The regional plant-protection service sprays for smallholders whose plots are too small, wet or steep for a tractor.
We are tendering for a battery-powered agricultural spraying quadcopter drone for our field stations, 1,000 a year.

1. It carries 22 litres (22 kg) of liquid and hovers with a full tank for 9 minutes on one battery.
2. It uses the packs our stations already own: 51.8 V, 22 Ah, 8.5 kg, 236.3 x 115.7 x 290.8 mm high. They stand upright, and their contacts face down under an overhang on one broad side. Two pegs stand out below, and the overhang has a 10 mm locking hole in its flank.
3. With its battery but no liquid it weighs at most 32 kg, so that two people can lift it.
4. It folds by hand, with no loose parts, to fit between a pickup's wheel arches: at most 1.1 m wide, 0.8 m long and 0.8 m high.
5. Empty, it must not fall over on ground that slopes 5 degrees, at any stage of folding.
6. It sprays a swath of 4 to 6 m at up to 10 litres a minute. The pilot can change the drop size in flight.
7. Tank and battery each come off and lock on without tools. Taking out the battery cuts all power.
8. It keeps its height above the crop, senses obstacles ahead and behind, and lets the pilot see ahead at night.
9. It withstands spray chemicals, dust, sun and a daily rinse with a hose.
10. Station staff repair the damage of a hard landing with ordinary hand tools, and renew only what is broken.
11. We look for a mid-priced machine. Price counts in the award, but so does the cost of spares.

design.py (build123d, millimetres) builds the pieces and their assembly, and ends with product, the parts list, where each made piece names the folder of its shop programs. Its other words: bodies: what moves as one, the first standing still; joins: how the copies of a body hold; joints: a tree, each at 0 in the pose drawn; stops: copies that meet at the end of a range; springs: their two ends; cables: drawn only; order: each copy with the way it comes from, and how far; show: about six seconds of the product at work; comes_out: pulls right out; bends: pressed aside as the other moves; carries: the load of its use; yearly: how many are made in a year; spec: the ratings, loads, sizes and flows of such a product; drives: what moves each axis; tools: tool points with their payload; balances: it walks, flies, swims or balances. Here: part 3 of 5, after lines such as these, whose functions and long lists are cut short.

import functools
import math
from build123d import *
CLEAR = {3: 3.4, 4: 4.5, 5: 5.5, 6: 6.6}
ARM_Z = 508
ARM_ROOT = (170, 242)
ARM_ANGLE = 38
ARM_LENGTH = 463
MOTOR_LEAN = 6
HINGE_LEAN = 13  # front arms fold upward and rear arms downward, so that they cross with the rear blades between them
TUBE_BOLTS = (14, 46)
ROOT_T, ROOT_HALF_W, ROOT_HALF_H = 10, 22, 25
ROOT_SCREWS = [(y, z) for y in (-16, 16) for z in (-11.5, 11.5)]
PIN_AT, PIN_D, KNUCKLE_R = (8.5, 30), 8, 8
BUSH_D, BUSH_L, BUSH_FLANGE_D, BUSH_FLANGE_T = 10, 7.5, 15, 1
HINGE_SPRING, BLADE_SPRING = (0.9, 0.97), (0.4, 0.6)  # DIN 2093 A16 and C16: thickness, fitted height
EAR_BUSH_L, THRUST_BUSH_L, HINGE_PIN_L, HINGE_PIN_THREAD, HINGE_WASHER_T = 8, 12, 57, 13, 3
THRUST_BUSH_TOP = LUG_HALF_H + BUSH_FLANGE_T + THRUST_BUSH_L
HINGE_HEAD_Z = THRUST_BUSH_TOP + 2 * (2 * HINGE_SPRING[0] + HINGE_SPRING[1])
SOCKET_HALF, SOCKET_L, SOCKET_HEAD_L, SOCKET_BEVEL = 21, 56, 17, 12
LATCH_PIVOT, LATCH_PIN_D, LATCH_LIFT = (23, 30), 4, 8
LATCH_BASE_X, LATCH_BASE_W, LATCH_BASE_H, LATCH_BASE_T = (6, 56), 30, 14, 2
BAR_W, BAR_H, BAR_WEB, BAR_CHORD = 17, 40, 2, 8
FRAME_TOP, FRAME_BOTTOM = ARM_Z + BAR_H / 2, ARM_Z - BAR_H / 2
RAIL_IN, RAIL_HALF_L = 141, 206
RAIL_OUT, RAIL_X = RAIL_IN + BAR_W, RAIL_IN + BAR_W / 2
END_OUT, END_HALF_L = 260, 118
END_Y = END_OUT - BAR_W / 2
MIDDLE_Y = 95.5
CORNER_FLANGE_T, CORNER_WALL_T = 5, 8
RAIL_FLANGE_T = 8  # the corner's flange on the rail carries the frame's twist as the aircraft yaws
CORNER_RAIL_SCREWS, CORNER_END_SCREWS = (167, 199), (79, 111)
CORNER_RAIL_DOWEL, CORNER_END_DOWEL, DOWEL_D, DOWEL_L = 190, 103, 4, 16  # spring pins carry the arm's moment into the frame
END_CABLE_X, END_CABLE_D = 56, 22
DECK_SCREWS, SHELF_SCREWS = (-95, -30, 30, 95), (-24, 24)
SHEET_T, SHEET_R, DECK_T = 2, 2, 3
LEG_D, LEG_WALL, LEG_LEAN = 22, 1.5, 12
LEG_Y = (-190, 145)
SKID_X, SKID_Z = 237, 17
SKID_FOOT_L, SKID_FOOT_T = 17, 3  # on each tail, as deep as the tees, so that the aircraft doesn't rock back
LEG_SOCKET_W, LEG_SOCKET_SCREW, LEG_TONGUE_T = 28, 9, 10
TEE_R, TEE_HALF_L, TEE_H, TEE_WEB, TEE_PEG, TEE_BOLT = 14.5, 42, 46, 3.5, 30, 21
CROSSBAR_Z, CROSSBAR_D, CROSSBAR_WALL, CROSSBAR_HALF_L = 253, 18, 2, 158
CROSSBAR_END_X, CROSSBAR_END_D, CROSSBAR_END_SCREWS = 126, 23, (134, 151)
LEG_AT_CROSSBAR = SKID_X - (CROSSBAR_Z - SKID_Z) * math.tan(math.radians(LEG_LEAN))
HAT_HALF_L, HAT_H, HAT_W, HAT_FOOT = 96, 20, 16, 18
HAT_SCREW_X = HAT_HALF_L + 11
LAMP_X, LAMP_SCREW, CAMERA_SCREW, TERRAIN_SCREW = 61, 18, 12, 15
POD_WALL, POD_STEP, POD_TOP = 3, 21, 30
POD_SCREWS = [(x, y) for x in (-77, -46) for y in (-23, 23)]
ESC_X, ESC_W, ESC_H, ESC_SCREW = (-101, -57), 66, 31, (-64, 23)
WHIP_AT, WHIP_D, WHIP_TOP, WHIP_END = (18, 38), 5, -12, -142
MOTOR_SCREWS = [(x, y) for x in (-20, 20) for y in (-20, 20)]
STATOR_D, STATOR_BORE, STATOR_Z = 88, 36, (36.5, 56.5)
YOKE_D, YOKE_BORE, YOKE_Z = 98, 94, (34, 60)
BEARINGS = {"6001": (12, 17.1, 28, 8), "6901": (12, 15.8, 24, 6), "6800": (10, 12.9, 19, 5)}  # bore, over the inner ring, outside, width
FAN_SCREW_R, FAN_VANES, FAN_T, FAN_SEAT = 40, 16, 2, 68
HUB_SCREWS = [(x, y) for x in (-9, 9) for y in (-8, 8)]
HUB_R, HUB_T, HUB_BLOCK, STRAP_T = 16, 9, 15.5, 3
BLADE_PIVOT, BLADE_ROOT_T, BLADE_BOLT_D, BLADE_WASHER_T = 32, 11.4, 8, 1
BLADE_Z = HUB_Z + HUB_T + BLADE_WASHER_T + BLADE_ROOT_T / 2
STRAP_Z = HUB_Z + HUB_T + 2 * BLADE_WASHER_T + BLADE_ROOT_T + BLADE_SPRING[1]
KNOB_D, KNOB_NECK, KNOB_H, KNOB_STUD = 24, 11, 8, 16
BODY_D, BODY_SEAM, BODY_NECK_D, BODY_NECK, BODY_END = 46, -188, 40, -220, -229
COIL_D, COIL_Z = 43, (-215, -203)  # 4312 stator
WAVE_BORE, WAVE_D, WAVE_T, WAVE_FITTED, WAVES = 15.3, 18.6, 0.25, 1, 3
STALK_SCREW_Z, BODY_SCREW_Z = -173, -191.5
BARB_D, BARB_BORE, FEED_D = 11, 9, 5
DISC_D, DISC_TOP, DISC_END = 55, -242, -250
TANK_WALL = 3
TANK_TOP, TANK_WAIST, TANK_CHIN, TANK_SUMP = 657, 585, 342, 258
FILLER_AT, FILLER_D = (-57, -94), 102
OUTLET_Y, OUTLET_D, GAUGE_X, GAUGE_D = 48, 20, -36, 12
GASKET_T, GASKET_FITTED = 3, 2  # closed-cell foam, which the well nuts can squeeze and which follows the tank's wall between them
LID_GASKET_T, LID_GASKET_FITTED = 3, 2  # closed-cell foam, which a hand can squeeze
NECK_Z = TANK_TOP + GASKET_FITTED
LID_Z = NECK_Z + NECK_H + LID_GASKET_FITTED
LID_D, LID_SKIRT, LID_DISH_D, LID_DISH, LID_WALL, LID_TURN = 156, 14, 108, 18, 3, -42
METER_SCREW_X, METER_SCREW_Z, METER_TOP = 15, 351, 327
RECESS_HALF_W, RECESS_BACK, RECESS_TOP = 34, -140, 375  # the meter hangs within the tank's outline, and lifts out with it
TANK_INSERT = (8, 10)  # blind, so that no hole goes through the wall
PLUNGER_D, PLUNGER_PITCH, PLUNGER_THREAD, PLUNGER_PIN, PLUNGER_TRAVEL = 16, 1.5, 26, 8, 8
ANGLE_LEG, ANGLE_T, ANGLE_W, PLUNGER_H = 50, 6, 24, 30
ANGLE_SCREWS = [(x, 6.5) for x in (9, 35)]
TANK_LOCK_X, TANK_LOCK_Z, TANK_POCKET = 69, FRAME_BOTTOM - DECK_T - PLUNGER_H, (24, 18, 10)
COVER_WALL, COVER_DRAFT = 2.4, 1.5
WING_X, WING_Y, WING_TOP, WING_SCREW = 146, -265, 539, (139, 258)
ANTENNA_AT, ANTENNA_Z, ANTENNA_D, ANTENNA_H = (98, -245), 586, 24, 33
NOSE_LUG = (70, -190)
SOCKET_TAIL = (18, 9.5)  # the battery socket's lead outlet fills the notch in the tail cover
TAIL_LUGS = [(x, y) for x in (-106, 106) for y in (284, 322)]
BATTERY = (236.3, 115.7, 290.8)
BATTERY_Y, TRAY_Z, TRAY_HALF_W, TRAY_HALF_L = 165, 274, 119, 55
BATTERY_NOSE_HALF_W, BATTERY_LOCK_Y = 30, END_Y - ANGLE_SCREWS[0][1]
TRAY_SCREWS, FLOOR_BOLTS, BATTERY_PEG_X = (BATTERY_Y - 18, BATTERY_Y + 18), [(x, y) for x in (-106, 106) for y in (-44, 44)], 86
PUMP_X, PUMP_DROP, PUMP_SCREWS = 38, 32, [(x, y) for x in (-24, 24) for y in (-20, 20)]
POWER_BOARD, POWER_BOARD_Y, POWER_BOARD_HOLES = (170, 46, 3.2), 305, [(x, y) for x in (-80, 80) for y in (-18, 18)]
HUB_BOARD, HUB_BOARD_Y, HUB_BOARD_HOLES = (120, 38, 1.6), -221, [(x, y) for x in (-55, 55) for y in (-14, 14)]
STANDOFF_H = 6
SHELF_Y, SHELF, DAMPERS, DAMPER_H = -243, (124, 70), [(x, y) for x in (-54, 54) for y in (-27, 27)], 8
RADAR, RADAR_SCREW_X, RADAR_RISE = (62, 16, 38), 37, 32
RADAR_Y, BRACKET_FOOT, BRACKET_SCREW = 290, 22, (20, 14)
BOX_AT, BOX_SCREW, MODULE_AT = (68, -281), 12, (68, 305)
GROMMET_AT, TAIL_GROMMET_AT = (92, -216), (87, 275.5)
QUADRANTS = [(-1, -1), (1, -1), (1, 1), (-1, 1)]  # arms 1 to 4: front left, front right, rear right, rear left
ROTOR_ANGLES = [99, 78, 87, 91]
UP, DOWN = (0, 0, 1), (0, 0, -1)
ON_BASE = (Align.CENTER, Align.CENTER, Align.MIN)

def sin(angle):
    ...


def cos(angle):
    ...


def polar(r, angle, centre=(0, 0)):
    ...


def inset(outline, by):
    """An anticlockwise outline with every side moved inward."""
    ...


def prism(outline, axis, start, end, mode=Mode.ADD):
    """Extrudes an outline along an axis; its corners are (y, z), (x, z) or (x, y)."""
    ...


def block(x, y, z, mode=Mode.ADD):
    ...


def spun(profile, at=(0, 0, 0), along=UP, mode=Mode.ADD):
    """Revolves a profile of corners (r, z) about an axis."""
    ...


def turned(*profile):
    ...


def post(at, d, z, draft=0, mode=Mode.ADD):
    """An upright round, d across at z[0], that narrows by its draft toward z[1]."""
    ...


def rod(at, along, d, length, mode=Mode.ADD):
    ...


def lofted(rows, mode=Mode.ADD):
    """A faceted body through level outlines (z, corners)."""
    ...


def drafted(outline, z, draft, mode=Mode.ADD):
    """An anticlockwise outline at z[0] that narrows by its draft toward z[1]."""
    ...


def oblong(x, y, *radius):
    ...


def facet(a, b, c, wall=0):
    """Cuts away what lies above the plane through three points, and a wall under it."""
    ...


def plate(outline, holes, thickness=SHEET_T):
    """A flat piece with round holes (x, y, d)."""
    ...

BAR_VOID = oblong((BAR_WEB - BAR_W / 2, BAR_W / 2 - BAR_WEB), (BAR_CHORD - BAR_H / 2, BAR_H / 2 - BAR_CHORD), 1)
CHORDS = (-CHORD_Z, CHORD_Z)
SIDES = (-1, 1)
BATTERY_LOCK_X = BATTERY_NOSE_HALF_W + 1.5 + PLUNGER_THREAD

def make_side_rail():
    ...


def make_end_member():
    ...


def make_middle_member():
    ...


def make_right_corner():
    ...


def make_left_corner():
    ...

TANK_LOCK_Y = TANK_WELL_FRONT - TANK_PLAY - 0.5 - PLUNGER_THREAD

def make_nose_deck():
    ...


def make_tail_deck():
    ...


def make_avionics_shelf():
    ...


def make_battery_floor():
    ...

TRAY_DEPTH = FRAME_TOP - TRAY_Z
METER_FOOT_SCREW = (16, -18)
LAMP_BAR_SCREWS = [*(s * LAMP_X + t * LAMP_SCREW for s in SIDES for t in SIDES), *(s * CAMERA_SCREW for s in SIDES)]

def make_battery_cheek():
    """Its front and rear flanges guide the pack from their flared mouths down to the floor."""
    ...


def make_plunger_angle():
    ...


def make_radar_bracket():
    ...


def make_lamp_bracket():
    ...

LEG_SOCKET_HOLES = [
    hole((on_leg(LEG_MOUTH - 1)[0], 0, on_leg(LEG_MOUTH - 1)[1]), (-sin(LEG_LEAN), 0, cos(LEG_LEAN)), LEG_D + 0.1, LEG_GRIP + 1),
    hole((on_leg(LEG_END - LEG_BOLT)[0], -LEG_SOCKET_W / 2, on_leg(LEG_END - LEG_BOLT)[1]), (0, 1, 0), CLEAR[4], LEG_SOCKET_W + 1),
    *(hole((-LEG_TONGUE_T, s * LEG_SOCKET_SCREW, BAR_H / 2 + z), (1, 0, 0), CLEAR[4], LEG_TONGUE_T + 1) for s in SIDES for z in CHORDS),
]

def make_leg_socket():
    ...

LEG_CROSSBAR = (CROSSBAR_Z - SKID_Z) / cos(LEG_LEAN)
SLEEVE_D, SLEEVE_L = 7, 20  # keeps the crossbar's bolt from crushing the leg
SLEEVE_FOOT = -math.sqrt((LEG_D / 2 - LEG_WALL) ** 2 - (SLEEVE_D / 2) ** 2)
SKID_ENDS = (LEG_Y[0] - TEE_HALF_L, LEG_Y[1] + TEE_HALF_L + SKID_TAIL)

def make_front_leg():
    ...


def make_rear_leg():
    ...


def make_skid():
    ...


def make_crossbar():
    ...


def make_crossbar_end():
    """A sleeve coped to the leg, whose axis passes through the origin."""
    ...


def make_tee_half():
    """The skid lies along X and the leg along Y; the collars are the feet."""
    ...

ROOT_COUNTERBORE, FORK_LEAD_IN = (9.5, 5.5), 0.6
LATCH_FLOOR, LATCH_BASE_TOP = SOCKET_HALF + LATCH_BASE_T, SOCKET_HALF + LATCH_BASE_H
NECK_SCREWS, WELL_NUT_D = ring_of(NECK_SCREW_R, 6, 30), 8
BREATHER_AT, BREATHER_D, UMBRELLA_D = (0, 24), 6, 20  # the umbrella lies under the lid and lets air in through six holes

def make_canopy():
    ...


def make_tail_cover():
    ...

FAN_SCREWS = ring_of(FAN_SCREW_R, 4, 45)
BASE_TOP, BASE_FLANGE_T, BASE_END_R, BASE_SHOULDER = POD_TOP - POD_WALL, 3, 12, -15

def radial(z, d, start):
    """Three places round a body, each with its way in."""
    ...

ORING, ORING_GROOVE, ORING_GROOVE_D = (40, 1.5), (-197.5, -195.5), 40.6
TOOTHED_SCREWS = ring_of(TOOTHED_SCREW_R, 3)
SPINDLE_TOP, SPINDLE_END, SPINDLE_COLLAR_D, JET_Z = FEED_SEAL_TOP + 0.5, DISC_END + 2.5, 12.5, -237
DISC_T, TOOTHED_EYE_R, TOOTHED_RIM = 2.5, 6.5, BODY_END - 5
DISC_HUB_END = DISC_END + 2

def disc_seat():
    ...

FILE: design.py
def make_spinning_disc():
    """Its vanes stand past the shaft's jets, and carry the liquid round to the rim."""
    r, under = DISC_D / 2, DISC_TOP - DISC_T
    with BuildPart() as vane:
        drafted(oblong((10, r - 1), (-0.8, 0.8)), (DISC_TOP, JET_Z + 2.5), 1.5)
        facet((21, 0, JET_Z + 2.5), (21, 1, JET_Z + 2.5), (r, 0, JET_Z - 1))
    with BuildPart() as disc:
        spun([(0, DISC_TOP), (r, DISC_TOP), (r, DISC_TOP - 2), (r - 1, DISC_END, 1), (r - 3, DISC_END), (r - 3.2, under, 0.6), (6.3, under, 0.6), (6.2, DISC_HUB_END), (0, DISC_HUB_END)])
        with PolarLocations(0, 18):
            add(vane.part)
        add(disc_seat(), mode=Mode.SUBTRACT)
    return disc.part


# ---------------------------------------------------------------- boards


def bare_board(size, holes):
    with BuildPart() as board:
        plate(oblong((-size[0] / 2, size[0] / 2), (-size[1] / 2, size[1] / 2), 2), [(x, y, 3.2) for x, y in holes], size[2])
    return board.part


def make_power_board():
    with BuildPart() as board:
        add(bare_board(POWER_BOARD, POWER_BOARD_HOLES))
        with Locations(*((x, TERMINAL_Y) for pair in TERMINAL_X.values() for x in pair)), GridLocations(TERMINAL_PITCH, TERMINAL_PITCH, TERMINAL_PINS, TERMINAL_PINS):
            Hole(TERMINAL_HOLE / 2)
    return board.part


def make_hub_board():
    return bare_board(HUB_BOARD, HUB_BOARD_HOLES)


# Press-fit M8 terminals of 350 A (plus, minus), and sealed, latching JST JWPF sockets, from each board's middle
TERMINAL_W, TERMINAL_Y, TERMINAL_H = 16, -11, 10
TERMINAL_PINS, TERMINAL_PITCH, TERMINAL_HOLE = 6, 2.54, 1.45
TERMINAL_X = {"battery": (-14, 14), "left arms": (-42, -68), "right arms": (42, 68)}
SOCKET_PITCH, CONTACT_H, PLUG_H, PLUG_BEND, POWER_SOCKET_Y, HUB_SOCKET_Y = 2, 5, 20, 12, 14, -4
POWER_SOCKETS = {"flight converter": -69, "left pump": -54, "rear radar": -40, "battery": 6, "link": 36, "right pump": 54, "payload converter": 68}
HUB_SOCKETS = {"front radar": -38, "tank": -22, "flight controller": -4, "lamp bar": 18, "link": 42}

# ---------------------------------------------------------------- standard parts

CAP_HEADS = {3: (5.5, 3, 2.5), 4: (7, 4, 3), 5: (8.5, 5, 4)}  # ISO 4762: head diameter, height, key
BUTTON_HEADS = {3: (5.7, 1.65, 2), 4: (7.6, 2.2, 2.5), 5: (9.5, 2.75, 3)}  # ISO 7380
PAN_HEADS = {2.9: (5.5, 2.4, 2), 3.5: (6.6, 2.9, 2.5)}  # thread-forming
NUTS = {"ISO10511 M4": (4, 7, 3.2, 5), "ISO7040 M5": (5, 8, 4.7, 6.2), "ISO7040 M6": (6, 10, 5.2, 7), "ISO4035 M8": (8, 13, 4, 4)}  # thread, across flats, hexagon's height, height


def hex_socket(top, key, depth):
    with BuildSketch(Plane.XY.offset(top)) as socket:
        RegularPolygon(key / 2, 6, major_radius=False)
    extrude(socket.sketch, -depth, mode=Mode.SUBTRACT)


@functools.cache
def make_screw(name):
    standard, size = name.split()
    d, length = map(float, size.lstrip("M").split("x"))
    head, height, key = {"ISO4762": CAP_HEADS, "ISO7380": BUTTON_HEADS, "TAPPING": PAN_HEADS}[standard][d]
    tip = [(0.1 * d, -length), (d / 2, 0.8 * d - length)] if standard == "TAPPING" else [(0.38 * d, -length), (d / 2, 0.12 * d - length)]
    crown = {"ISO4762": [(1, 0.9), (0.9, 1)], "ISO7380": [(1, 0.15), (0.85, 0.5), (0.55, 1)], "TAPPING": [(1, 0.58), (0.68, 1)]}[standard]
    with BuildPart() as screw:
        spun([(0, -length), *tip, (d / 2, 0), (head / 2, 0), *((r * head / 2, z * height) for r, z in crown), (0, height)])
        hex_socket(height, key, 0.55 * height)
    return screw.part


def hex_nut(d, flats, hexagon, height):
    with BuildPart() as nut:
        with BuildSketch():
            RegularPolygon(flats / 2, 6, major_radius=False)
        extrude(amount=hexagon)
        if height > hexagon:
            post((0, 0), 0.94 * flats, (hexagon, height), 15)
        Hole(d / 2)
    return nut.part


@functools.cache
def make_nut(name):
    return hex_nut(*NUTS[name])


def make_ring(bore, outside, height):
    return turned(*oblong((bore / 2, outside / 2), (0, height)))


def make_inner_ring(size):
    return make_ring(*BEARINGS[size][:2], BEARINGS[size][3])


def make_outer_ring(size):
    return make_ring(BEARINGS[size][1] + 0.6, *BEARINGS[size][2:])


def make_shoulder_bolt(shoulder, thread, head):
    r = PIN_D / 2 - 0.015
    with BuildPart() as bolt:
        spun([(0, -thread), (2.4, -thread), (3, 0.6 - thread), (3, 0), (r - 0.3, 0), (r, 0.3), (r, shoulder), (6.5, shoulder), (6.5, shoulder + head - 0.5), (6, shoulder + head), (0, shoulder + head)])
        hex_socket(shoulder + head, 4, 2.5)
    return bolt.part


def make_hinge_bush():
    bore, r, end = PIN_D / 2 + 0.02, BUSH_D / 2, BUSH_FLANGE_T - BUSH_L
    return turned((bore, end), (r - 0.4, end), (r, end + 0.8), (r, 0), (BUSH_FLANGE_D / 2, 0), (BUSH_FLANGE_D / 2, BUSH_FLANGE_T), (bore, BUSH_FLANGE_T))


def make_disc_spring(t, height):
    return turned((4.1, 0), (4.6, 0), (8, height - t), (8, height), (7.5, height), (4.1, t))


def make_wave_washer():  # at its fitted height
    rise = (WAVE_FITTED - WAVE_T) / 2
    rims = [Edge.make_spline([(*polar(d / 2, angle), rise + rise * cos(WAVES * angle)) for angle in range(0, 360, 10)], periodic=True) for d in (WAVE_BORE, WAVE_D)]
    with BuildPart() as washer:
        extrude(Face.make_surface_from_curves(*rims), amount=WAVE_T, dir=UP)
    return washer.part


def make_dowel():
    r = DOWEL_D / 2
    with BuildPart() as pin:
        spun([(r - 0.8, 0), (r - 0.4, 0), (r, -0.75), (r, 0.75 - DOWEL_L), (r - 0.4, -DOWEL_L), (r - 0.8, -DOWEL_L)])
        block((-0.25, 0.25), (-DOWEL_D, 0), (-DOWEL_L, 0), Mode.SUBTRACT)
    return pin.part


def make_plunger_body():
    r = PLUNGER_D / 2
    with BuildPart() as body:
        spun([(0, -PLUNGER_THREAD), (r - 0.9, -PLUNGER_THREAD), (r, 0.9 - PLUNGER_THREAD), (r, 0), (0, 0)])
        add(hex_nut(PLUNGER_PIN, 19, 8, 8))
        post((0, 0), PLUNGER_PIN + 0.06, (-PLUNGER_THREAD, 8), mode=Mode.SUBTRACT)
    return body.part


def make_plunger_pin():
    r, tip = PLUNGER_PIN / 2, -PLUNGER_THREAD - PLUNGER_TRAVEL
    return turned((0, tip), (r - 0.6, tip), (r, tip + 0.6), (r, 8.3), (9.6, 8.3), (9.6, 18, 6), (15.5, 25, 3), (15.5, 30, 3), (7, 37.3, 8), (0, 37.3))


CLIP_AT = LATCH_BASE_W + 0.4


def make_latch_pin():
    r = LATCH_PIN_D / 2
    return turned((0, 1.5), (3.5, 1.5), (3.5, 0), (r, 0), (r, -CLIP_AT), (1.6, -CLIP_AT), (1.6, -CLIP_AT - 0.65), (r, -CLIP_AT - 0.65), (r, -CLIP_AT - 2), (r - 0.5, -CLIP_AT - 2.5), (0, -CLIP_AT - 2.5))


def make_e_clip():
    with BuildPart() as clip:
        add(make_ring(3.2, 7, 0.6))
        block((0, 4), (-1.35, 1.35), (0, 1), Mode.SUBTRACT)
    return clip.part


def make_o_ring():
    with BuildPart() as ring:
        Torus(sum(ORING) / 2, ORING[1] / 2)
    return ring.part


def make_standoff():
    with BuildPart() as standoff:
        with BuildSketch():
            RegularPolygon(2.75, 6, major_radius=False)
        extrude(amount=STANDOFF_H)
        post((0, 0), 3, (0, -4))
        post((0, 0), 3, (STANDOFF_H, 0.8), mode=Mode.SUBTRACT)
    return standoff.part


def make_damper():
    return turned((0, -4), (1.5, -4), (1.5, 0), (5, 0), (5, DAMPER_H), (1.5, DAMPER_H), (1.5, DAMPER_H - 4.5), (0, DAMPER_H - 4.5))


def make_grommet():
    return turned((6.5, -2), (10, -2), (10, 0), (8, 0), (8, DECK_T), (10, DECK_T), (10, DECK_T + 2), (6.5, DECK_T + 2))


def make_edge_guard():
    mouth = [p[:2] for p in BAR_VOID]
    with BuildPart() as guard:
        prism([(*p, 1) for p in inset(mouth, 0.03)], "Y", -8, 0)
        prism(inset(mouth, 0.8), "Y", -8, 0, Mode.SUBTRACT)
    return guard.part


WELL_NUT_FLANGE = GASKET_FITTED


def make_well_nut():
    return turned((2, WELL_NUT_FLANGE), (6, WELL_NUT_FLANGE), (6, 0), (4, 0), (4, -TANK_WALL), (4.7, -TANK_WALL - 0.5), (4, -TANK_WALL - 4), (4, -12), (0, -12), (0, -10.5), (2, -10.5))


def make_tank_insert():
    r, length = TANK_INSERT[0] / 2, TANK_INSERT[1]
    return turned((2, 0), (2, 1 - length), (0, 1 - length), (0, -length), (r, -length), (r, 0))


def make_cable_clip():
    with BuildPart() as clip:
        add(make_ring(LEG_D, LEG_D + 2.4, 6))
        post((-LEG_D / 2 - 7, 0), 13, (0, 6))
        post((-LEG_D / 2 - 8, 0), 7, (0, 6), mode=Mode.SUBTRACT)
    return clip.part


def make_skid_foot():
    r = LEG_D / 2
    return turned((0, SKID_FOOT_T), (SKID_Z, SKID_FOOT_T), (SKID_Z, -SKID_FOOT_L), (r, -SKID_FOOT_L), (r, 0), (0, 0))


def make_knob():
    with BuildPart() as knob:
        spun([(0, -KNOB_STUD), (3, -KNOB_STUD), (3, 0), (5.5, 0), (5.5, KNOB_NECK), (KNOB_D / 2, KNOB_NECK + 1), (KNOB_D / 2, KNOB_NECK + KNOB_H, 1.5), (8, KNOB_NECK + KNOB_H), (7, KNOB_NECK + KNOB_H - 1.5), (0, KNOB_NECK + KNOB_H - 1.5)])
        with Locations((0, 0, KNOB_NECK)), PolarLocations(KNOB_D / 2 + 0.8, 12):
            Cylinder(1.8, KNOB_H, align=ON_BASE, mode=Mode.SUBTRACT)
    return knob.part


# ---------------------------------------------------------------- bought units

END_TURNS, SLOTS, POLES = 2.5, 36, 40


def make_lift_stator():
    with BuildPart() as stator:
        with BuildSketch(Plane.XY.offset(STATOR_Z[0])):
            Circle(STATOR_D / 2)
            Circle(STATOR_BORE / 2, mode=Mode.SUBTRACT)
            with PolarLocations(26, 8):
                Circle(5.5, mode=Mode.SUBTRACT)
        extrude(amount=STATOR_Z[1] - STATOR_Z[0])
        with BuildSketch(Plane.XY.offset(STATOR_Z[0] - END_TURNS)), PolarLocations(38.5, SLOTS):
            Rectangle(8, 5)
        extrude(amount=STATOR_Z[1] - STATOR_Z[0] + 2 * END_TURNS)
    return stator.part


def make_magnet_ring():
    with BuildPart() as ring:
        spun(oblong((YOKE_BORE / 2 + 0.03, YOKE_D / 2), YOKE_Z))
        with BuildSketch(Plane.XY.offset(STATOR_Z[0])), PolarLocations((STATOR_D + YOKE_BORE) / 4 + 0.4, POLES):
            Rectangle(2.8, 5.6)
        extrude(amount=STATOR_Z[1] - STATOR_Z[0])
    return ring.part


def make_atomizer_stator():
    low, high, r = *COIL_Z, COIL_D / 2 - 0.03
    return turned((12.5, low), (13.5, low), (14, low - 3), (19, low - 3), (19.5, low), (r, low), (r, high), (19.5, high), (19, high + 3), (14, high + 3), (13.5, high), (12.5, high))


ESC_LANE, PHASE_LANES, LEAD_LANES = POD_STEP + 2.5, (-4.6, 0, 4.6), (9.6, 15)  # the controller's sockets
LENS_W, LENS_Z, LENS_T = 46, (POD_STEP + 4, POD_STEP + ESC_H - 5), 2


def make_speed_controller():
    top = POD_STEP + ESC_H
    with BuildPart() as case:
        prism(oblong((-ESC_W / 2, ESC_W / 2), (POD_STEP, top), 4), "X", *ESC_X)
        block((ESC_X[1], ESC_X[1] + 5), (-22, 22), (POD_TOP + 1, top - 2))
        block((ESC_X[0], ESC_X[0] + LENS_T / 2), (-LENS_W / 2, LENS_W / 2), LENS_Z, Mode.SUBTRACT)
        with Locations((ESC_X[1] - 9, 0, top)), GridLocations(0, 5, 1, 11):
            Box(18, 2.5, 3, mode=Mode.SUBTRACT)
        for s in SIDES:
            post((ESC_SCREW[0], s * ESC_SCREW[1]), 3, (POD_STEP, POD_STEP + 7), mode=Mode.SUBTRACT)
        for y in (*PHASE_LANES, *(s * y for s in SIDES for y in LEAD_LANES)):
            rod((ESC_X[1], y, ESC_LANE), (-1, 0, 0), 4, 10, Mode.SUBTRACT)
    return case.part


def make_status_lens():
    with BuildPart() as lens:
        prism(oblong((-LENS_W / 2, LENS_W / 2), LENS_Z, 2), "X", ESC_X[0] - LENS_T / 2, ESC_X[0] + LENS_T / 2)
    return lens.part


def make_whip_antenna():
    r = WHIP_D / 2
    return turned((0, WHIP_TOP + 3), (4, WHIP_TOP + 3), (4, WHIP_TOP), (r, WHIP_TOP), (r, WHIP_END, 2), (0, WHIP_END))


def make_satellite_antenna():
    return turned((0, -10), (4, -10), (4, 0), (ANTENNA_D / 2, 0), (ANTENNA_D / 2 - 0.5, ANTENNA_H, 2), (0, ANTENNA_H))


BATTERY_FOOT, BATTERY_TAPER, SOCKET_H, SOCKET_FLANGE_T = 5, (4, 14), 15, 4
BATTERY_NOSE_Z = FRAME_TOP + SOCKET_H - TRAY_Z - SHEET_T
CONTACTS, CONTACT_D, SOCKET_BUSH_D, SOCKET_BUSH_H = [(x, -1.5) for x in (-8, 8)], 8, 8, 5.5


def make_battery():
    w, d, h = BATTERY[0] / 2, BATTERY[1] / 2, BATTERY[2]
    plug, r, (taper, rise) = END_Y - BATTERY_Y, CONTACT_D / 2, BATTERY_TAPER
    with BuildPart() as pack:
        lofted([(z, oblong((less - w, w - less), (less - d, d - less), 8 - less)) for z, less in ((BATTERY_FOOT, taper), (BATTERY_FOOT + rise, 0), (h, 0))])
        block((-60, 60), (-40, 40), (h - 32, h), Mode.SUBTRACT)
        prism(oblong((-9, 9), (h - 10, h), 3), "X", -60, 60)
        block((-BATTERY_NOSE_HALF_W, BATTERY_NOSE_HALF_W), (d, plug + 10), (BATTERY_NOSE_Z + 0.5, h))
        rod((BATTERY_NOSE_HALF_W, BATTERY_LOCK_Y - BATTERY_Y, TRAY_DEPTH - SHEET_T + PLUNGER_H), (-1, 0, 0), PLUNGER_PIN + 2, PLUNGER_TRAVEL + 1, Mode.SUBTRACT)
        for s in SIDES:
            block((s * 76, s * 112), (-36, 36), (0, BATTERY_FOOT))
            post((s * BATTERY_PEG_X, 0), 14, (0, -4), 20)
        for x, y in CONTACTS:
            spun([(0, -10), (r - 1, -10), (r, -8.5), (r, 1), (0, 1)], (x, plug + y, BATTERY_NOSE_Z))
    return pack.part


def make_battery_socket():  # it floats on two rubber bushes, so that the guides and not the contacts carry the pack
    (half, high), span, r = SOCKET_TAIL, (-BAR_W / 2, 5.5), CONTACT_D / 2 + 0.02
    with BuildPart() as socket:
        plate(oblong((-31, 31), span, 3), [(x, 0, SOCKET_BUSH_D) for x in SHELF_SCREWS], SOCKET_FLANGE_T)
        block((-half, half), span, (0, SOCKET_H))
        block((-half, half), (0, BAR_W / 2 + 1), (0, high))
        for x, y in CONTACTS:
            spun([(0, SOCKET_FLANGE_T), (r, SOCKET_FLANGE_T), (r, SOCKET_H - 1.5), (r + 1.2, SOCKET_H), (0, SOCKET_H)], (x, y, 0), mode=Mode.SUBTRACT)
    return socket.part


def make_socket_bush():
    return turned((2.1, 0), (SOCKET_BUSH_D / 2, 0), (SOCKET_BUSH_D / 2, SOCKET_FLANGE_T), (5.5, SOCKET_FLANGE_T), (5.5, SOCKET_BUSH_H), (2.1, SOCKET_BUSH_H))


CONTROLLER, CONTROLLER_LUG = (92, 62, 21), 2.5
PORT_Z, PORT_L, FRONT_PORT_X, SIDE_PORTS = 10, 3, 35, {"front arm": 13, "rear arm": 0, "supply": -13}


def make_flight_controller():
    w, d, h = CONTROLLER[0] / 2, CONTROLLER[1] / 2, CONTROLLER[2]
    with BuildPart() as unit:
        plate(oblong((-w - 13, w + 13), (-d - 1, d + 1), 5), [(x, y, CLEAR[3]) for x, y in DAMPERS], CONTROLLER_LUG)
        prism(oblong((-w, w), (-d, d), 4), "Z", 0, h)
        with Locations((0, 0, h)), GridLocations(6, 0, 13, 1):
            Box(3, 2 * d, 8, mode=Mode.SUBTRACT)
        for s in SIDES:
            rod((s * FRONT_PORT_X, d, PORT_Z), (0, 1, 0), 9, PORT_L)
            for y in SIDE_PORTS.values():
                rod((s * w, y, PORT_Z), (s, 0, 0), 9, PORT_L)
    return unit.part


BOX = (44, 22, 18)


def make_cased_module():
    with BuildPart() as unit:
        prism(oblong((-BOX[0] / 2, BOX[0] / 2), (-BOX[1] / 2, BOX[1] / 2), 2), "Z", 0, BOX[2])
        with Locations((0, 0, BOX[2])), GridLocations(5, 0, 7, 1):
            Box(2, BOX[1], 4, mode=Mode.SUBTRACT)
        for s in SIDES:
            post((s * BOX_SCREW, 0), 3, (0, 6), mode=Mode.SUBTRACT)
    return unit.part


def make_obstacle_radar():
    with BuildPart() as radar:
        plate(oblong((-RADAR_SCREW_X - 5, RADAR_SCREW_X + 5), (-RADAR[2] / 2, RADAR[2] / 2), 4), [(s * RADAR_SCREW_X, 0, 3) for s in SIDES], 5)
        drafted(oblong((-RADAR[0] / 2, RADAR[0] / 2), (1 - RADAR[2] / 2, RADAR[2] / 2 - 1)), (5, RADAR[1]), 8)
    return radar.part


TERRAIN_D, TERRAIN_H = 47, 60


def make_terrain_radar():
    with BuildPart() as radar:
        spun([(0, 0), (20, 0), (20, -6), (TERRAIN_D / 2, -7), (TERRAIN_D / 2, -TERRAIN_H, 4), (0, -TERRAIN_H)])
        for s in SIDES:
            post((s * TERRAIN_SCREW, 0), 4, (0, -9), mode=Mode.SUBTRACT)
    return radar.part


LAMP, LAMP_BACK, LAMP_LUG_T = (64, 24, 24), -HAT_W / 2 - 2, 6


def lamp_lug(half, screw):
    block((-half, half), (LAMP_BACK - 1, HAT_W / 2), (-LAMP_LUG_T, 0))
    for s in SIDES:
        post((s * screw, 0), 3, (0, -LAMP_LUG_T), mode=Mode.SUBTRACT)


def make_floodlight():
    with BuildPart() as lamp:
        prism(oblong((-LAMP[0] / 2, LAMP[0] / 2), (-LAMP[2], 0), 5), "Y", LAMP_BACK - LAMP[1], LAMP_BACK)
        prism(oblong((3 - LAMP[0] / 2, LAMP[0] / 2 - 3), (3 - LAMP[2], -3), 3), "Y", LAMP_BACK - LAMP[1], LAMP_BACK - LAMP[1] + 1, Mode.SUBTRACT)
        block((-10, 10), (LAMP_BACK - LAMP[1] + 1, LAMP_BACK - 4), (-LAMP[2] - 5, -LAMP[2]))
        lamp_lug(LAMP_SCREW + 6, LAMP_SCREW)
    return lamp.part


def make_camera():
    with BuildPart() as camera:
        prism(oblong((-28, 28), (-LAMP[2], 0), 3), "Y", LAMP_BACK - LAMP[1], LAMP_BACK)
        with Locations((0, LAMP_BACK - LAMP[1] / 2 - 1, 0)), GridLocations(9, 0, 5, 1):
            Box(3, LAMP[1] - 2, 6, mode=Mode.SUBTRACT)
        spun([(0, 0), (8, 0), (8, 3), (6, 3), (5, 1), (0, 2)], (0, LAMP_BACK - LAMP[1], -LAMP[2] / 2 - 2), (0, -1, 0))
        lamp_lug(CAMERA_SCREW + 5, CAMERA_SCREW)
    return camera.part


METER_HALF_W, METER_H, METER_Y, METER_PORTS, METER_PORT_Z, METER_DIP = 58, 48, (-33, -6), (-30, 0, 30), -30, 25
METER_WAY, METER_BARB = Vector(0, cos(METER_DIP), -sin(METER_DIP)), 20


def hose_barb(at, along, length):
    spun([(0, 0), (BARB_D / 2, 0), (BARB_D / 2, length - 5), (BARB_D / 2 + 0.4, length - 5), (BARB_D / 2 - 0.3, length), (BARB_BORE / 2, length), (BARB_BORE / 2, length - 8), (0, length - 8)], at, along)


def make_flow_meter():
    with BuildPart() as meter:
        plan = oblong((-METER_HALF_W, METER_HALF_W), METER_Y)
        lofted([(0, plan), (16 - METER_H, plan), (-METER_H, oblong((11 - METER_HALF_W, METER_HALF_W - 11), (METER_Y[0] + 2, METER_Y[1])))])
        for x in METER_PORTS:
            hose_barb((x, METER_Y[1] - 3, METER_PORT_Z), METER_WAY, METER_BARB)
        for s in SIDES:
            post((s * METER_FOOT_SCREW[0], METER_FOOT_SCREW[1]), 4, (0, -8), mode=Mode.SUBTRACT)
    return meter.part


PUMP_MOTOR_Y, PUMP_HEAD_Y, PUMP_INLET = (-32, 8), (8, 48), (0, 22, -26)


def make_pump():
    with BuildPart() as pump:
        block((-30, 30), (-26, 26), (PUMP_DROP - 6, PUMP_DROP))
        block((-12, 12), (-26, 26), (0, PUMP_DROP))
        rod((0, PUMP_MOTOR_Y[0], 0), (0, 1, 0), 48, PUMP_MOTOR_Y[1] - PUMP_MOTOR_Y[0])
        prism(oblong((-27, 27), (PUMP_INLET[2], 22), 8), "Y", *PUMP_HEAD_Y)
        rod(PUMP_INLET, UP, 12, 12, Mode.SUBTRACT)
        rod((0, PUMP_MOTOR_Y[0], 0), (0, 1, 0), 8.05, 30, Mode.SUBTRACT)
        rod((0, PUMP_HEAD_Y[1], 0), (0, -1, 0), 12, 12, Mode.SUBTRACT)
        for at in PUMP_SCREWS:
            post(at, 4, (PUMP_DROP - 6, PUMP_DROP), mode=Mode.SUBTRACT)
    return pump.part


def make_pump_rotor():
    with BuildPart() as rotor:
        spun([(0, 28), (4, 28), (4, -0.3), (22, -0.3), (22, -20, 3), (0, -20)], (0, PUMP_MOTOR_Y[0], 0), (0, 1, 0))
    return rotor.part


VALVE_Y, VALVE_PORTS, VALVE_TOP = 68, (-8, 8), 26


def make_check_valve_tee():
    with BuildPart() as tee:
        spun([(0, -12), (6, -12), (6, 0), (10, 0), (10, 12), (0, 12)], (0, PUMP_HEAD_Y[1], 0), (0, 1, 0))
        prism(oblong((-16, 16), (VALVE_Y - 9, VALVE_Y + 8), 5), "Z", -8, 8)
        for x in VALVE_PORTS:
            hose_barb((x, VALVE_Y, 0), UP, VALVE_TOP)
    return tee.part


OUTLET_L, COUPLING_DROP, COUPLING_REACH = 14, 24, 26


def make_outlet_strainer():
    r = OUTLET_D / 2
    with BuildPart() as outlet:
        spun([(0, -OUTLET_L), (r - 1.5, -OUTLET_L), (r, 1.5 - OUTLET_L), (r, TANK_WALL), (17, TANK_WALL), (17, TANK_WALL + 3), (13, TANK_WALL + 3), (12, 32), (0, 32)])
        add(Pos(Z=TANK_WALL + 3) * hex_nut(12, 27, 7, 7))  # a long socket sets it through the filler, and holds it against the nut
        post((0, 0), 12, (-OUTLET_L, 32), mode=Mode.SUBTRACT)
    return outlet.part


def make_quick_coupling():
    with BuildPart() as elbow:
        spun([(0, -4), (6, -4), (6, -OUTLET_L), (10, -OUTLET_L), (10, -COUPLING_DROP - 7, 3), (0, -COUPLING_DROP - 7)])
        hose_barb((0, 0, -COUPLING_DROP), (0, -1, 0), COUPLING_REACH)
        post((0, 0), BARB_BORE + 1, (0, -COUPLING_DROP - 5), mode=Mode.SUBTRACT)
        rod((0, 0, -COUPLING_DROP), (0, -1, 0), BARB_BORE, COUPLING_REACH, Mode.SUBTRACT)
    return elbow.part


def make_filler_strainer():
    r = FILLER_D / 2 - 0.5
    return turned((r + 4, 0), (r + 4, 2), (r - 1.5, 2), (r - 7, -69), (0, -69), (0, -70), (r - 6, -70), (r, 0))


def make_level_sensor():
    return turned((0, 14), (GAUGE_D / 2 - 1, 14), (GAUGE_D / 2 + 0.4, TANK_WALL + 0.1), (GAUGE_D / 2, TANK_WALL + 0.1), (GAUGE_D / 2, 0), (10, 0), (10, -12, 2), (0, -12))


TANK_PLUG_AT, TANK_PLUG_L, TANK_PLUG_GRIP = (-143, -212, 385), 52, 18


def make_tank_plug():
    half = [(0, TANK_PLUG_GRIP), (2, TANK_PLUG_GRIP), (2, 0), (3.5, 0), (5, 8), (5, 20), (5.5, 20), (5.5, TANK_PLUG_L / 2 - 0.5), (5, TANK_PLUG_L / 2 - 0.5)]
    return turned(*half, *((r, TANK_PLUG_L - z) for r, z in reversed(half)))


def make_breather():
    stem = BREATHER_D / 2
    return turned((0, -2), (4, -2), (UMBRELLA_D / 2, -0.4), (UMBRELLA_D / 2, 0), (stem, 0), (stem, LID_WALL), (stem + 0.6, LID_WALL), (2, LID_WALL + 3), (0, LID_WALL + 3))


# ---------------------------------------------------------------- where the copies go


def arm_frame(sx, sy, lean):
    heading = math.degrees(math.atan2(sy * sin(ARM_ANGLE), sx * cos(ARM_ANGLE)))
    return Pos(sx * ARM_ROOT[0], sy * ARM_ROOT[1], ARM_Z) * Rot(Z=heading) * Rot(X=lean)

def facing(at, way):
    """The place of a screw or nut whose head looks that way."""
    return Plane(tuple(at), z_dir=tuple(way)).location


def point(frame, *at):
    return [round(v, 4) for v in (frame * Pos(*at)).position]


def heading(frame, *way):
    return [round(v, 6) for v in (frame * Pos(*way)).position - frame.position]


ARMS = range(4)
KNUCKLE = [-sx * sy for sx, sy in QUADRANTS]  # the side of each arm on which its pin stands; also the way its rotor turns
HINGES = [arm_frame(sx, sy, sx * HINGE_LEAN) for sx, sy in QUADRANTS]
LEAVES = [frame * Rot(X=90 - 90 * side) for frame, side in zip(HINGES, KNUCKLE)]
PINS = [frame * Pos(PIN_AT[0], side * PIN_AT[1]) for frame, side in zip(HINGES, KNUCKLE)]
LATCH_PINS = [frame * facing((LATCH_PIVOT[0], -side * LATCH_BASE_W / 2, LATCH_PIVOT[1]), (0, -side, 0)) for frame, side in zip(HINGES, KNUCKLE)]
PODS = [arm_frame(sx, sy, -sx * sy * MOTOR_LEAN) * Pos(X=ARM_LENGTH) for sx, sy in QUADRANTS]
STALKS = [pod * Rot(Z=90 + 90 * side) for pod, side in zip(PODS, KNUCKLE)]
ROTORS = [pod * Rot(Z=angle) for pod, angle in zip(PODS, ROTOR_ANGLES)]
BLADES = [rotor * Rot(Z=angle) * Pos(BLADE_PIVOT, 0, BLADE_Z) for rotor in ROTORS for angle in (0, 180)]
LEG_TOPS = [Pos(s * RAIL_IN, y, FRAME_BOTTOM) * Rot(Z=90 - 90 * s) for s in SIDES for y in LEG_Y]
LEGS = [Pos(s * SKID_X, y, SKID_Z) * Rot(Y=-s * LEG_LEAN) for s in SIDES for y in LEG_Y]
FRONT_LEGS = [LEGS[0] * Rot(Z=180), LEGS[2]]
SLEEVES = [leg * facing((SLEEVE_FOOT, 0, LEG_CROSSBAR), (1, 0, 0)) for leg in FRONT_LEGS]
TEES = [leg * Plane((0, 0, 0), (0, s, 0), (s, 0, 0)).location for leg in LEGS for s in SIDES]
CROSSBAR = Pos(0, LEG_Y[0], CROSSBAR_Z)
LAMP_BAR = CROSSBAR * Pos(Z=CROSSBAR_D / 2 + HAT_H - SHEET_T)
DECK_Z = FRAME_BOTTOM - DECK_T
RADAR_BRACKETS = [Pos(0, -RADAR_Y, FRAME_BOTTOM), Pos(0, RADAR_Y, DECK_Z) * Rot(X=180)]
METER = Pos(0, RECESS_BACK, METER_TOP)
LOCKS = {"tank": Pos(-TANK_LOCK_X, TANK_LOCK_Y, DECK_Z) * Rot(Z=-90) * Rot(X=180), "battery": Pos(BATTERY_LOCK_X, BATTERY_LOCK_Y, FRAME_TOP)}
PLUNGERS = [lock * facing((0, 0, PLUNGER_H), (1, 0, 0)) for lock in LOCKS.values()]
DOWELS = [
    place for sx, sy in QUADRANTS for z in CHORDS for place in (
        Plane((sx * (RAIL_OUT + RAIL_FLANGE_T), sy * CORNER_RAIL_DOWEL, ARM_Z + z), UP, (sx, 0, 0)).location,
        Plane((sx * CORNER_END_DOWEL, sy * (END_OUT + CORNER_FLANGE_T), ARM_Z + z), UP, (0, sy, 0)).location)
]
HINGE_SPRINGS = [pin * facing((0, 0, z + s * k * HINGE_SPRING[0]), (0, 0, s)) for pin in PINS for z, s in ((THRUST_BUSH_TOP, 1), (HINGE_HEAD_Z, -1)) for k in (0, 1, 2)[::s]]
TRAY = Pos(0, BATTERY_Y, TRAY_Z)
PUMPS = [TRAY * Pos(s * PUMP_X, 0, -PUMP_DROP) for s in SIDES]
OUTLET = Pos(0, OUTLET_Y, TANK_SUMP)
INLETS = [pump * Pos(*PUMP_INLET) * Pos(Z=OUTLET_L) for pump in PUMPS]
LEVEL_SENSOR = Pos(GAUGE_X, OUTLET_Y, TANK_SUMP)
LID = Pos(*FILLER_AT, LID_Z) * Rot(Z=LID_TURN)
POWER, HUB = Pos(0, POWER_BOARD_Y, FRAME_BOTTOM + STANDOFF_H), Pos(0, HUB_BOARD_Y, FRAME_BOTTOM + STANDOFF_H)
BOARD_SCREWS = [*(POWER * Pos(x, y, POWER_BOARD[2]) for x, y in POWER_BOARD_HOLES), *(HUB * Pos(x, y, HUB_BOARD[2]) for x, y in HUB_BOARD_HOLES)]
AUTOPILOT = Pos(0, SHELF_Y, FRAME_TOP + DECK_T + DAMPER_H) * Rot(Z=180)
CLIP = LEGS[2] * Pos(Z=300)
SQUEEZE, LID_SQUEEZE = (GASKET_T - GASKET_FITTED) / 2, (LID_GASKET_T - LID_GASKET_FITTED) / 2

FASTENERS = {
    "Corner screw with thread lock": ("ISO7380 M4x16", [
        place for sx, sy in QUADRANTS for z in CHORDS for place in (
            *(facing((sx * (RAIL_OUT + RAIL_FLANGE_T), sy * y, ARM_Z + z), (sx, 0, 0)) for y in CORNER_RAIL_SCREWS),
            *(facing((sx * x, sy * (END_OUT + CORNER_FLANGE_T), ARM_Z + z), (0, sy, 0)) for x in CORNER_END_SCREWS))]),
    "Middle screw": ("ISO7380 M4x25", [facing((s * RAIL_OUT, MIDDLE_Y, ARM_Z + z), (s, 0, 0)) for s in SIDES for z in CHORDS]),
    "Root screw with thread lock": ("ISO4762 M5x12", [frame * facing((-ROOT_COUNTERBORE[1], y, z), (1, 0, 0)) for frame in HINGES for y, z in ROOT_SCREWS]),
    "Leg socket screw": ("ISO7380 M4x16", [top * facing(h["at"], (-1, 0, 0)) for top in LEG_TOPS for h in LEG_SOCKET_HOLES[2:]]),
    "Leg bolt": ("ISO7380 M4x35", [top * facing(LEG_SOCKET_HOLES[1]["at"], (0, -1, 0)) for top in LEG_TOPS]),
    "Leg nut": ("ISO10511 M4", [top * Pos(Y=LEG_SOCKET_W) * facing(LEG_SOCKET_HOLES[1]["at"], (0, 1, 0)) for top in LEG_TOPS]),
    "Tee bolt": ("ISO4762 M4x14", [tee * Pos(s * TEE_BOLT, TEE_BOLT, TEE_WEB) for tee in (*TEES[0:4:2], *TEES[5::2]) for s in SIDES]),
    "Tee nut": ("ISO10511 M4", [tee * Pos(s * TEE_BOLT, TEE_BOLT, TEE_WEB) for tee in (*TEES[1:4:2], *TEES[4::2]) for s in SIDES]),
    "Crossbar bolt": ("ISO7380 M4x30", [sleeve * Pos(Z=SLEEVE_L) for sleeve in SLEEVES]),
    "Crossbar screw": ("TAPPING 3.5x9.5", [CROSSBAR * facing((s * x, 0, -CROSSBAR_END_D / 2), DOWN) for s in SIDES for x in CROSSBAR_END_SCREWS]),
    "Lamp bracket screw": ("TAPPING 3.5x9.5", [CROSSBAR * Pos(s * HAT_SCREW_X, 0, CROSSBAR_D / 2 + SHEET_T) for s in SIDES]),
    "Lamp screw": ("ISO7380 M3x6", [LAMP_BAR * Pos(x, 0, SHEET_T) for x in LAMP_BAR_SCREWS]),
    "Terrain radar screw": ("ISO7380 M4x25", [CROSSBAR * Pos(s * TERRAIN_SCREW, 0, CROSSBAR_D / 2) for s in SIDES]),
    "Deck screw with thread lock": ("ISO7380 M4x8", [facing((x, s * END_Y, DECK_Z), DOWN) for s in SIDES for x in DECK_SCREWS]),
    "Tray screw with thread lock": ("ISO7380 M4x8", [Pos(s * RAIL_X, y, FRAME_TOP + SHEET_T) for s in SIDES for y in TRAY_SCREWS]),
    "Floor bolt": ("ISO7380 M4x12", [TRAY * Pos(x, y, SHEET_T) for x, y in FLOOR_BOLTS]),
    "Floor nut": ("ISO10511 M4", [TRAY * facing((x, y, -SHEET_T), DOWN) for x, y in FLOOR_BOLTS]),
    "Pump screw": ("ISO7380 M4x8", [pump * Pos(x, y, PUMP_DROP + SHEET_T) for pump in PUMPS for x, y in PUMP_SCREWS]),
    "Shelf screw with thread lock": ("ISO7380 M4x8", [Pos(x, -END_Y, FRAME_TOP + DECK_T) for x in SHELF_SCREWS]),
    "Battery socket screw": ("ISO7380 M4x12", [Pos(x, END_Y, FRAME_TOP + SOCKET_BUSH_H) for x in SHELF_SCREWS]),
    "Battery lock screw": ("ISO7380 M4x12", [LOCKS["battery"] * Pos(*at, ANGLE_T) for at in ANGLE_SCREWS]),
    "Tank lock bolt": ("ISO7380 M4x16", [LOCKS["tank"] * Pos(*at, ANGLE_T) for at in ANGLE_SCREWS]),
    "Tank lock nut": ("ISO10511 M4", [LOCKS["tank"] * facing((*at, -DECK_T), DOWN) for at in ANGLE_SCREWS]),
    "Bracket bolt": ("ISO7380 M4x12", [frame * facing((s * BRACKET_SCREW[0], BRACKET_SCREW[1], -DECK_T), DOWN) for frame in RADAR_BRACKETS for s in SIDES]),
    "Bracket nut": ("ISO10511 M4", [frame * Pos(s * BRACKET_SCREW[0], BRACKET_SCREW[1], SHEET_T) for frame in RADAR_BRACKETS for s in SIDES]),
    "Radar screw": ("ISO7380 M3x6", [frame * facing((s * RADAR_SCREW_X, SHEET_T, RADAR_RISE), (0, 1, 0)) for frame in RADAR_BRACKETS for s in SIDES]),
    "Module screw with thread lock": ("ISO7380 M3x8", [*(facing((s * BOX_AT[0] + t * BOX_SCREW, BOX_AT[1], DECK_Z), DOWN) for s in SIDES for t in SIDES), *(Pos(s * MODULE_AT[0] + t * BOX_SCREW, MODULE_AT[1], FRAME_BOTTOM) for s in SIDES for t in SIDES)]),
    "Power board screw": ("ISO7380 M3x8", BOARD_SCREWS[:4]),
    "Board screw": ("ISO7380 M3x6", BOARD_SCREWS[4:]),
    "Damper screw": ("ISO7380 M3x6", [AUTOPILOT * Pos(x, y, CONTROLLER_LUG) for x, y in DAMPERS]),
    "Cover screw": ("ISO7380 M3x6", [
        *(Pos(x, y, FRAME_BOTTOM + COVER_WALL) for x, y in [*TAIL_LUGS, *((s * NOSE_LUG[0], NOSE_LUG[1]) for s in SIDES)]),
        *(Pos(s * WING_SCREW[0], -WING_SCREW[1], FRAME_TOP + COVER_WALL) for s in SIDES)]),
    "Neck screw": ("ISO7380 M4x12", [Pos(FILLER_AT[0] + x, FILLER_AT[1] + y, NECK_Z + LID_WALL) for x, y in NECK_SCREWS]),
    "Meter screw": ("ISO7380 M4x8", [METER * Pos(s * METER_FOOT_SCREW[0], METER_FOOT_SCREW[1], SHEET_T) for s in SIDES]),
    "Meter bracket screw": ("ISO7380 M4x10", [METER * facing((s * METER_SCREW_X, -SHEET_T, METER_SCREW_Z - METER_TOP), (0, -1, 0)) for s in SIDES]),
    "Antenna nut": ("ISO4035 M8", [facing((s * ANTENNA_AT[0], ANTENNA_AT[1], ANTENNA_Z - COVER_WALL), DOWN) for s in SIDES]),
    "Hinge nut": ("ISO7040 M6", [pin * facing((0, 0, -ROOT_HALF_H - HINGE_WASHER_T), DOWN) for pin in PINS]),
    "Tube bolt": ("ISO7380 M5x55", [frame * Pos(x, 0, LATCH_FLOOR) for frame in HINGES for x in TUBE_BOLTS]),
    "Tube nut": ("ISO7040 M5", [frame * facing((x, 0, -SOCKET_HALF), DOWN) for frame in HINGES for x in TUBE_BOLTS]),
    "Pod screw": ("ISO4762 M4x12", [pod * facing((x, y, -4), DOWN) for pod in PODS for x, y in POD_SCREWS]),
    "Motor screw with thread lock": ("ISO4762 M4x12", [pod * facing((x, y, BASE_TOP - BASE_FLANGE_T), DOWN) for pod in PODS for x, y in MOTOR_SCREWS]),
    "Controller screw": ("ISO7380 M3x8", [pod * facing((ESC_SCREW[0], s * ESC_SCREW[1], POD_STEP - POD_WALL), DOWN) for pod in PODS for s in SIDES]),
    "Shaft screw with thread lock": ("ISO7380 M5x10", [rotor * facing((0, 0, POD_TOP - 1.2), DOWN) for rotor in ROTORS]),
    "Fan screw with thread lock": ("ISO7380 M3x8", [rotor * Pos(x, y, FAN_SEAT) for rotor in ROTORS for x, y in FAN_SCREWS]),
    "Hub screw with thread lock": ("ISO7380 M4x35", [rotor * Pos(x, y, STRAP_Z + STRAP_T) for rotor in ROTORS for x, y in HUB_SCREWS]),
    "Stalk screw": ("TAPPING 2.9x9.5", [stalk * facing(at, -Vector(way)) for stalk in STALKS for at, way in radial(STALK_SCREW_Z, BODY_D, 30)]),
    "Housing screw": ("ISO7380 M3x6", [stalk * facing(at, -Vector(way)) for stalk in STALKS for at, way in radial(BODY_SCREW_Z, BODY_D, 90)]),
    "Toothed disc screw": ("ISO7380 M3x8", [stalk * facing((x, y, BODY_END - DISC_T), DOWN) for stalk in STALKS for x, y in TOOTHED_SCREWS]),
    "Disc screw with thread lock": ("ISO7380 M3x6", [stalk * facing((0, 0, DISC_HUB_END - 0.8), DOWN) for stalk in STALKS]),
}


def fastener(name):
    size, places = FASTENERS[name]
    return copies(make_nut(size) if size in NUTS else make_screw(size), places)


def copies(piece, places):
    return [place * piece for place in places]


if __name__ == "__main__":
    module = make_cased_module()
    assembly = Compound(children=[
        *copies(make_side_rail(), [Pos(s * RAIL_X, 0, ARM_Z) for s in SIDES]),  # Side rail
        *copies(make_end_member(), [Pos(0, s * END_Y, ARM_Z) for s in SIDES]),  # End member
        Pos(0, MIDDLE_Y, ARM_Z) * make_middle_member(),  # Middle member-1
        *copies(make_edge_guard(), [Pos(s * RAIL_X, end * RAIL_HALF_L, ARM_Z) * Rot(Z=90 - 90 * end) for s in SIDES for end in SIDES]),  # Edge guard
        *copies(make_ring(END_CABLE_D - 2, END_CABLE_D - 0.1, BAR_W), [facing((s * END_CABLE_X, end * END_OUT, ARM_Z), (0, -end, 0)) for end in SIDES for s in SIDES]),  # Frame bush
        *copies(make_left_corner(), [Pos(Z=ARM_Z) * Rot(X=angle) for angle in (180, 0)]),  # Left corner
        *copies(make_right_corner(), [Pos(Z=ARM_Z) * Rot(X=angle) for angle in (180, 0)]),  # Right corner
        *copies(make_dowel(), DOWELS),  # Corner dowel
        *copies(make_leg_socket(), LEG_TOPS),  # Leg socket
        *copies(make_front_leg(), FRONT_LEGS),  # Front leg
        *copies(make_ring(4.3, SLEEVE_D, SLEEVE_L), SLEEVES),  # Leg sleeve
        *copies(make_rear_leg(), LEGS[1::2]),  # Rear leg
        *copies(make_skid(), [Pos(s * SKID_X, 0, SKID_Z) * Rot(Y=-s * LEG_LEAN) for s in SIDES]),  # Skid
        *copies(make_skid_foot(), [facing((s * SKID_X, SKID_ENDS[1], SKID_Z), (0, 1, 0)) for s in SIDES]),  # Skid foot
        *copies(make_tee_half(), TEES),  # Tee half
        CROSSBAR * make_crossbar(),  # Crossbar-1
        *copies(make_crossbar_end(), [CROSSBAR * Rot(Z=angle) * Pos(X=LEG_AT_CROSSBAR) for angle in (180, 0)]),  # Crossbar end
        CROSSBAR * Pos(Z=CROSSBAR_D / 2) * make_lamp_bracket(),  # Lamp bracket-1
        *copies(make_floodlight(), [LAMP_BAR * Pos(X=s * LAMP_X) for s in SIDES]),  # Floodlight
        LAMP_BAR * make_camera(),  # Camera-1
        CROSSBAR * Pos(Z=CROSSBAR_D / 2) * make_ring(4, 12, HAT_H - SHEET_T - LAMP_LUG_T),  # Camera buffer-1
        CROSSBAR * Pos(Z=-CROSSBAR_D / 2) * make_terrain_radar(),  # Terrain radar-1
        CLIP * make_cable_clip(),  # Cable clip-1
        Pos(Z=DECK_Z) * make_nose_deck(),  # Nose deck-1
        Pos(Z=DECK_Z) * make_tail_deck(),  # Tail deck-1
        *copies(make_grommet(), [Pos(s * x, y, DECK_Z) for x, y in (GROMMET_AT, TAIL_GROMMET_AT) for s in SIDES]),  # Grommet
        *copies(make_radar_bracket(), RADAR_BRACKETS),  # Radar bracket
        *copies(make_obstacle_radar(), [frame * Pos(Z=RADAR_RISE) * Rot(X=90) for frame in RADAR_BRACKETS]),  # Obstacle radar
        Pos(-BOX_AT[0], BOX_AT[1], FRAME_BOTTOM) * module,  # Radio-1
        Pos(*BOX_AT, FRAME_BOTTOM) * module,  # Satellite receiver-1
        *copies(module, [Pos(s * MODULE_AT[0], MODULE_AT[1], DECK_Z) * Rot(X=180) for s in SIDES]),  # Power module
        *copies(make_standoff(), [Pos(p.position.X, p.position.Y, FRAME_BOTTOM) for p in BOARD_SCREWS]),  # Standoff
        POWER * make_power_board(),  # Power board-1
        HUB * make_hub_board(),  # Hub board-1
        Pos(0, SHELF_Y, FRAME_TOP) * make_avionics_shelf(),  # Avionics shelf-1
        *copies(make_damper(), [AUTOPILOT * Pos(x, y, -DAMPER_H) for x, y in DAMPERS]),  # Damper
        AUTOPILOT * make_flight_controller(),  # Flight controller-1
        Pos() * make_canopy(),  # Canopy-1
        *copies(make_satellite_antenna(), [Pos(s * ANTENNA_AT[0], ANTENNA_AT[1], ANTENNA_Z) for s in SIDES]),  # Satellite antenna
        Pos() * make_tail_cover(),  # Tail cover-1
        *copies(make_battery_cheek(), [TRAY * Rot(Z=angle) for angle in (180, 0)]),  # Battery cheek
        TRAY * make_battery_floor(),  # Battery floor-1
        Pos(0, END_Y, FRAME_TOP) * make_battery_socket(),  # Battery socket-1
        *copies(make_socket_bush(), [Pos(x, END_Y, FRAME_TOP) for x in SHELF_SCREWS]),  # Socket bush
        *copies(make_plunger_angle(), LOCKS.values()),  # Plunger angle
        *copies(make_plunger_body(), PLUNGERS),  # Plunger body
        *copies(make_plunger_pin(), PLUNGERS),  # Plunger pin
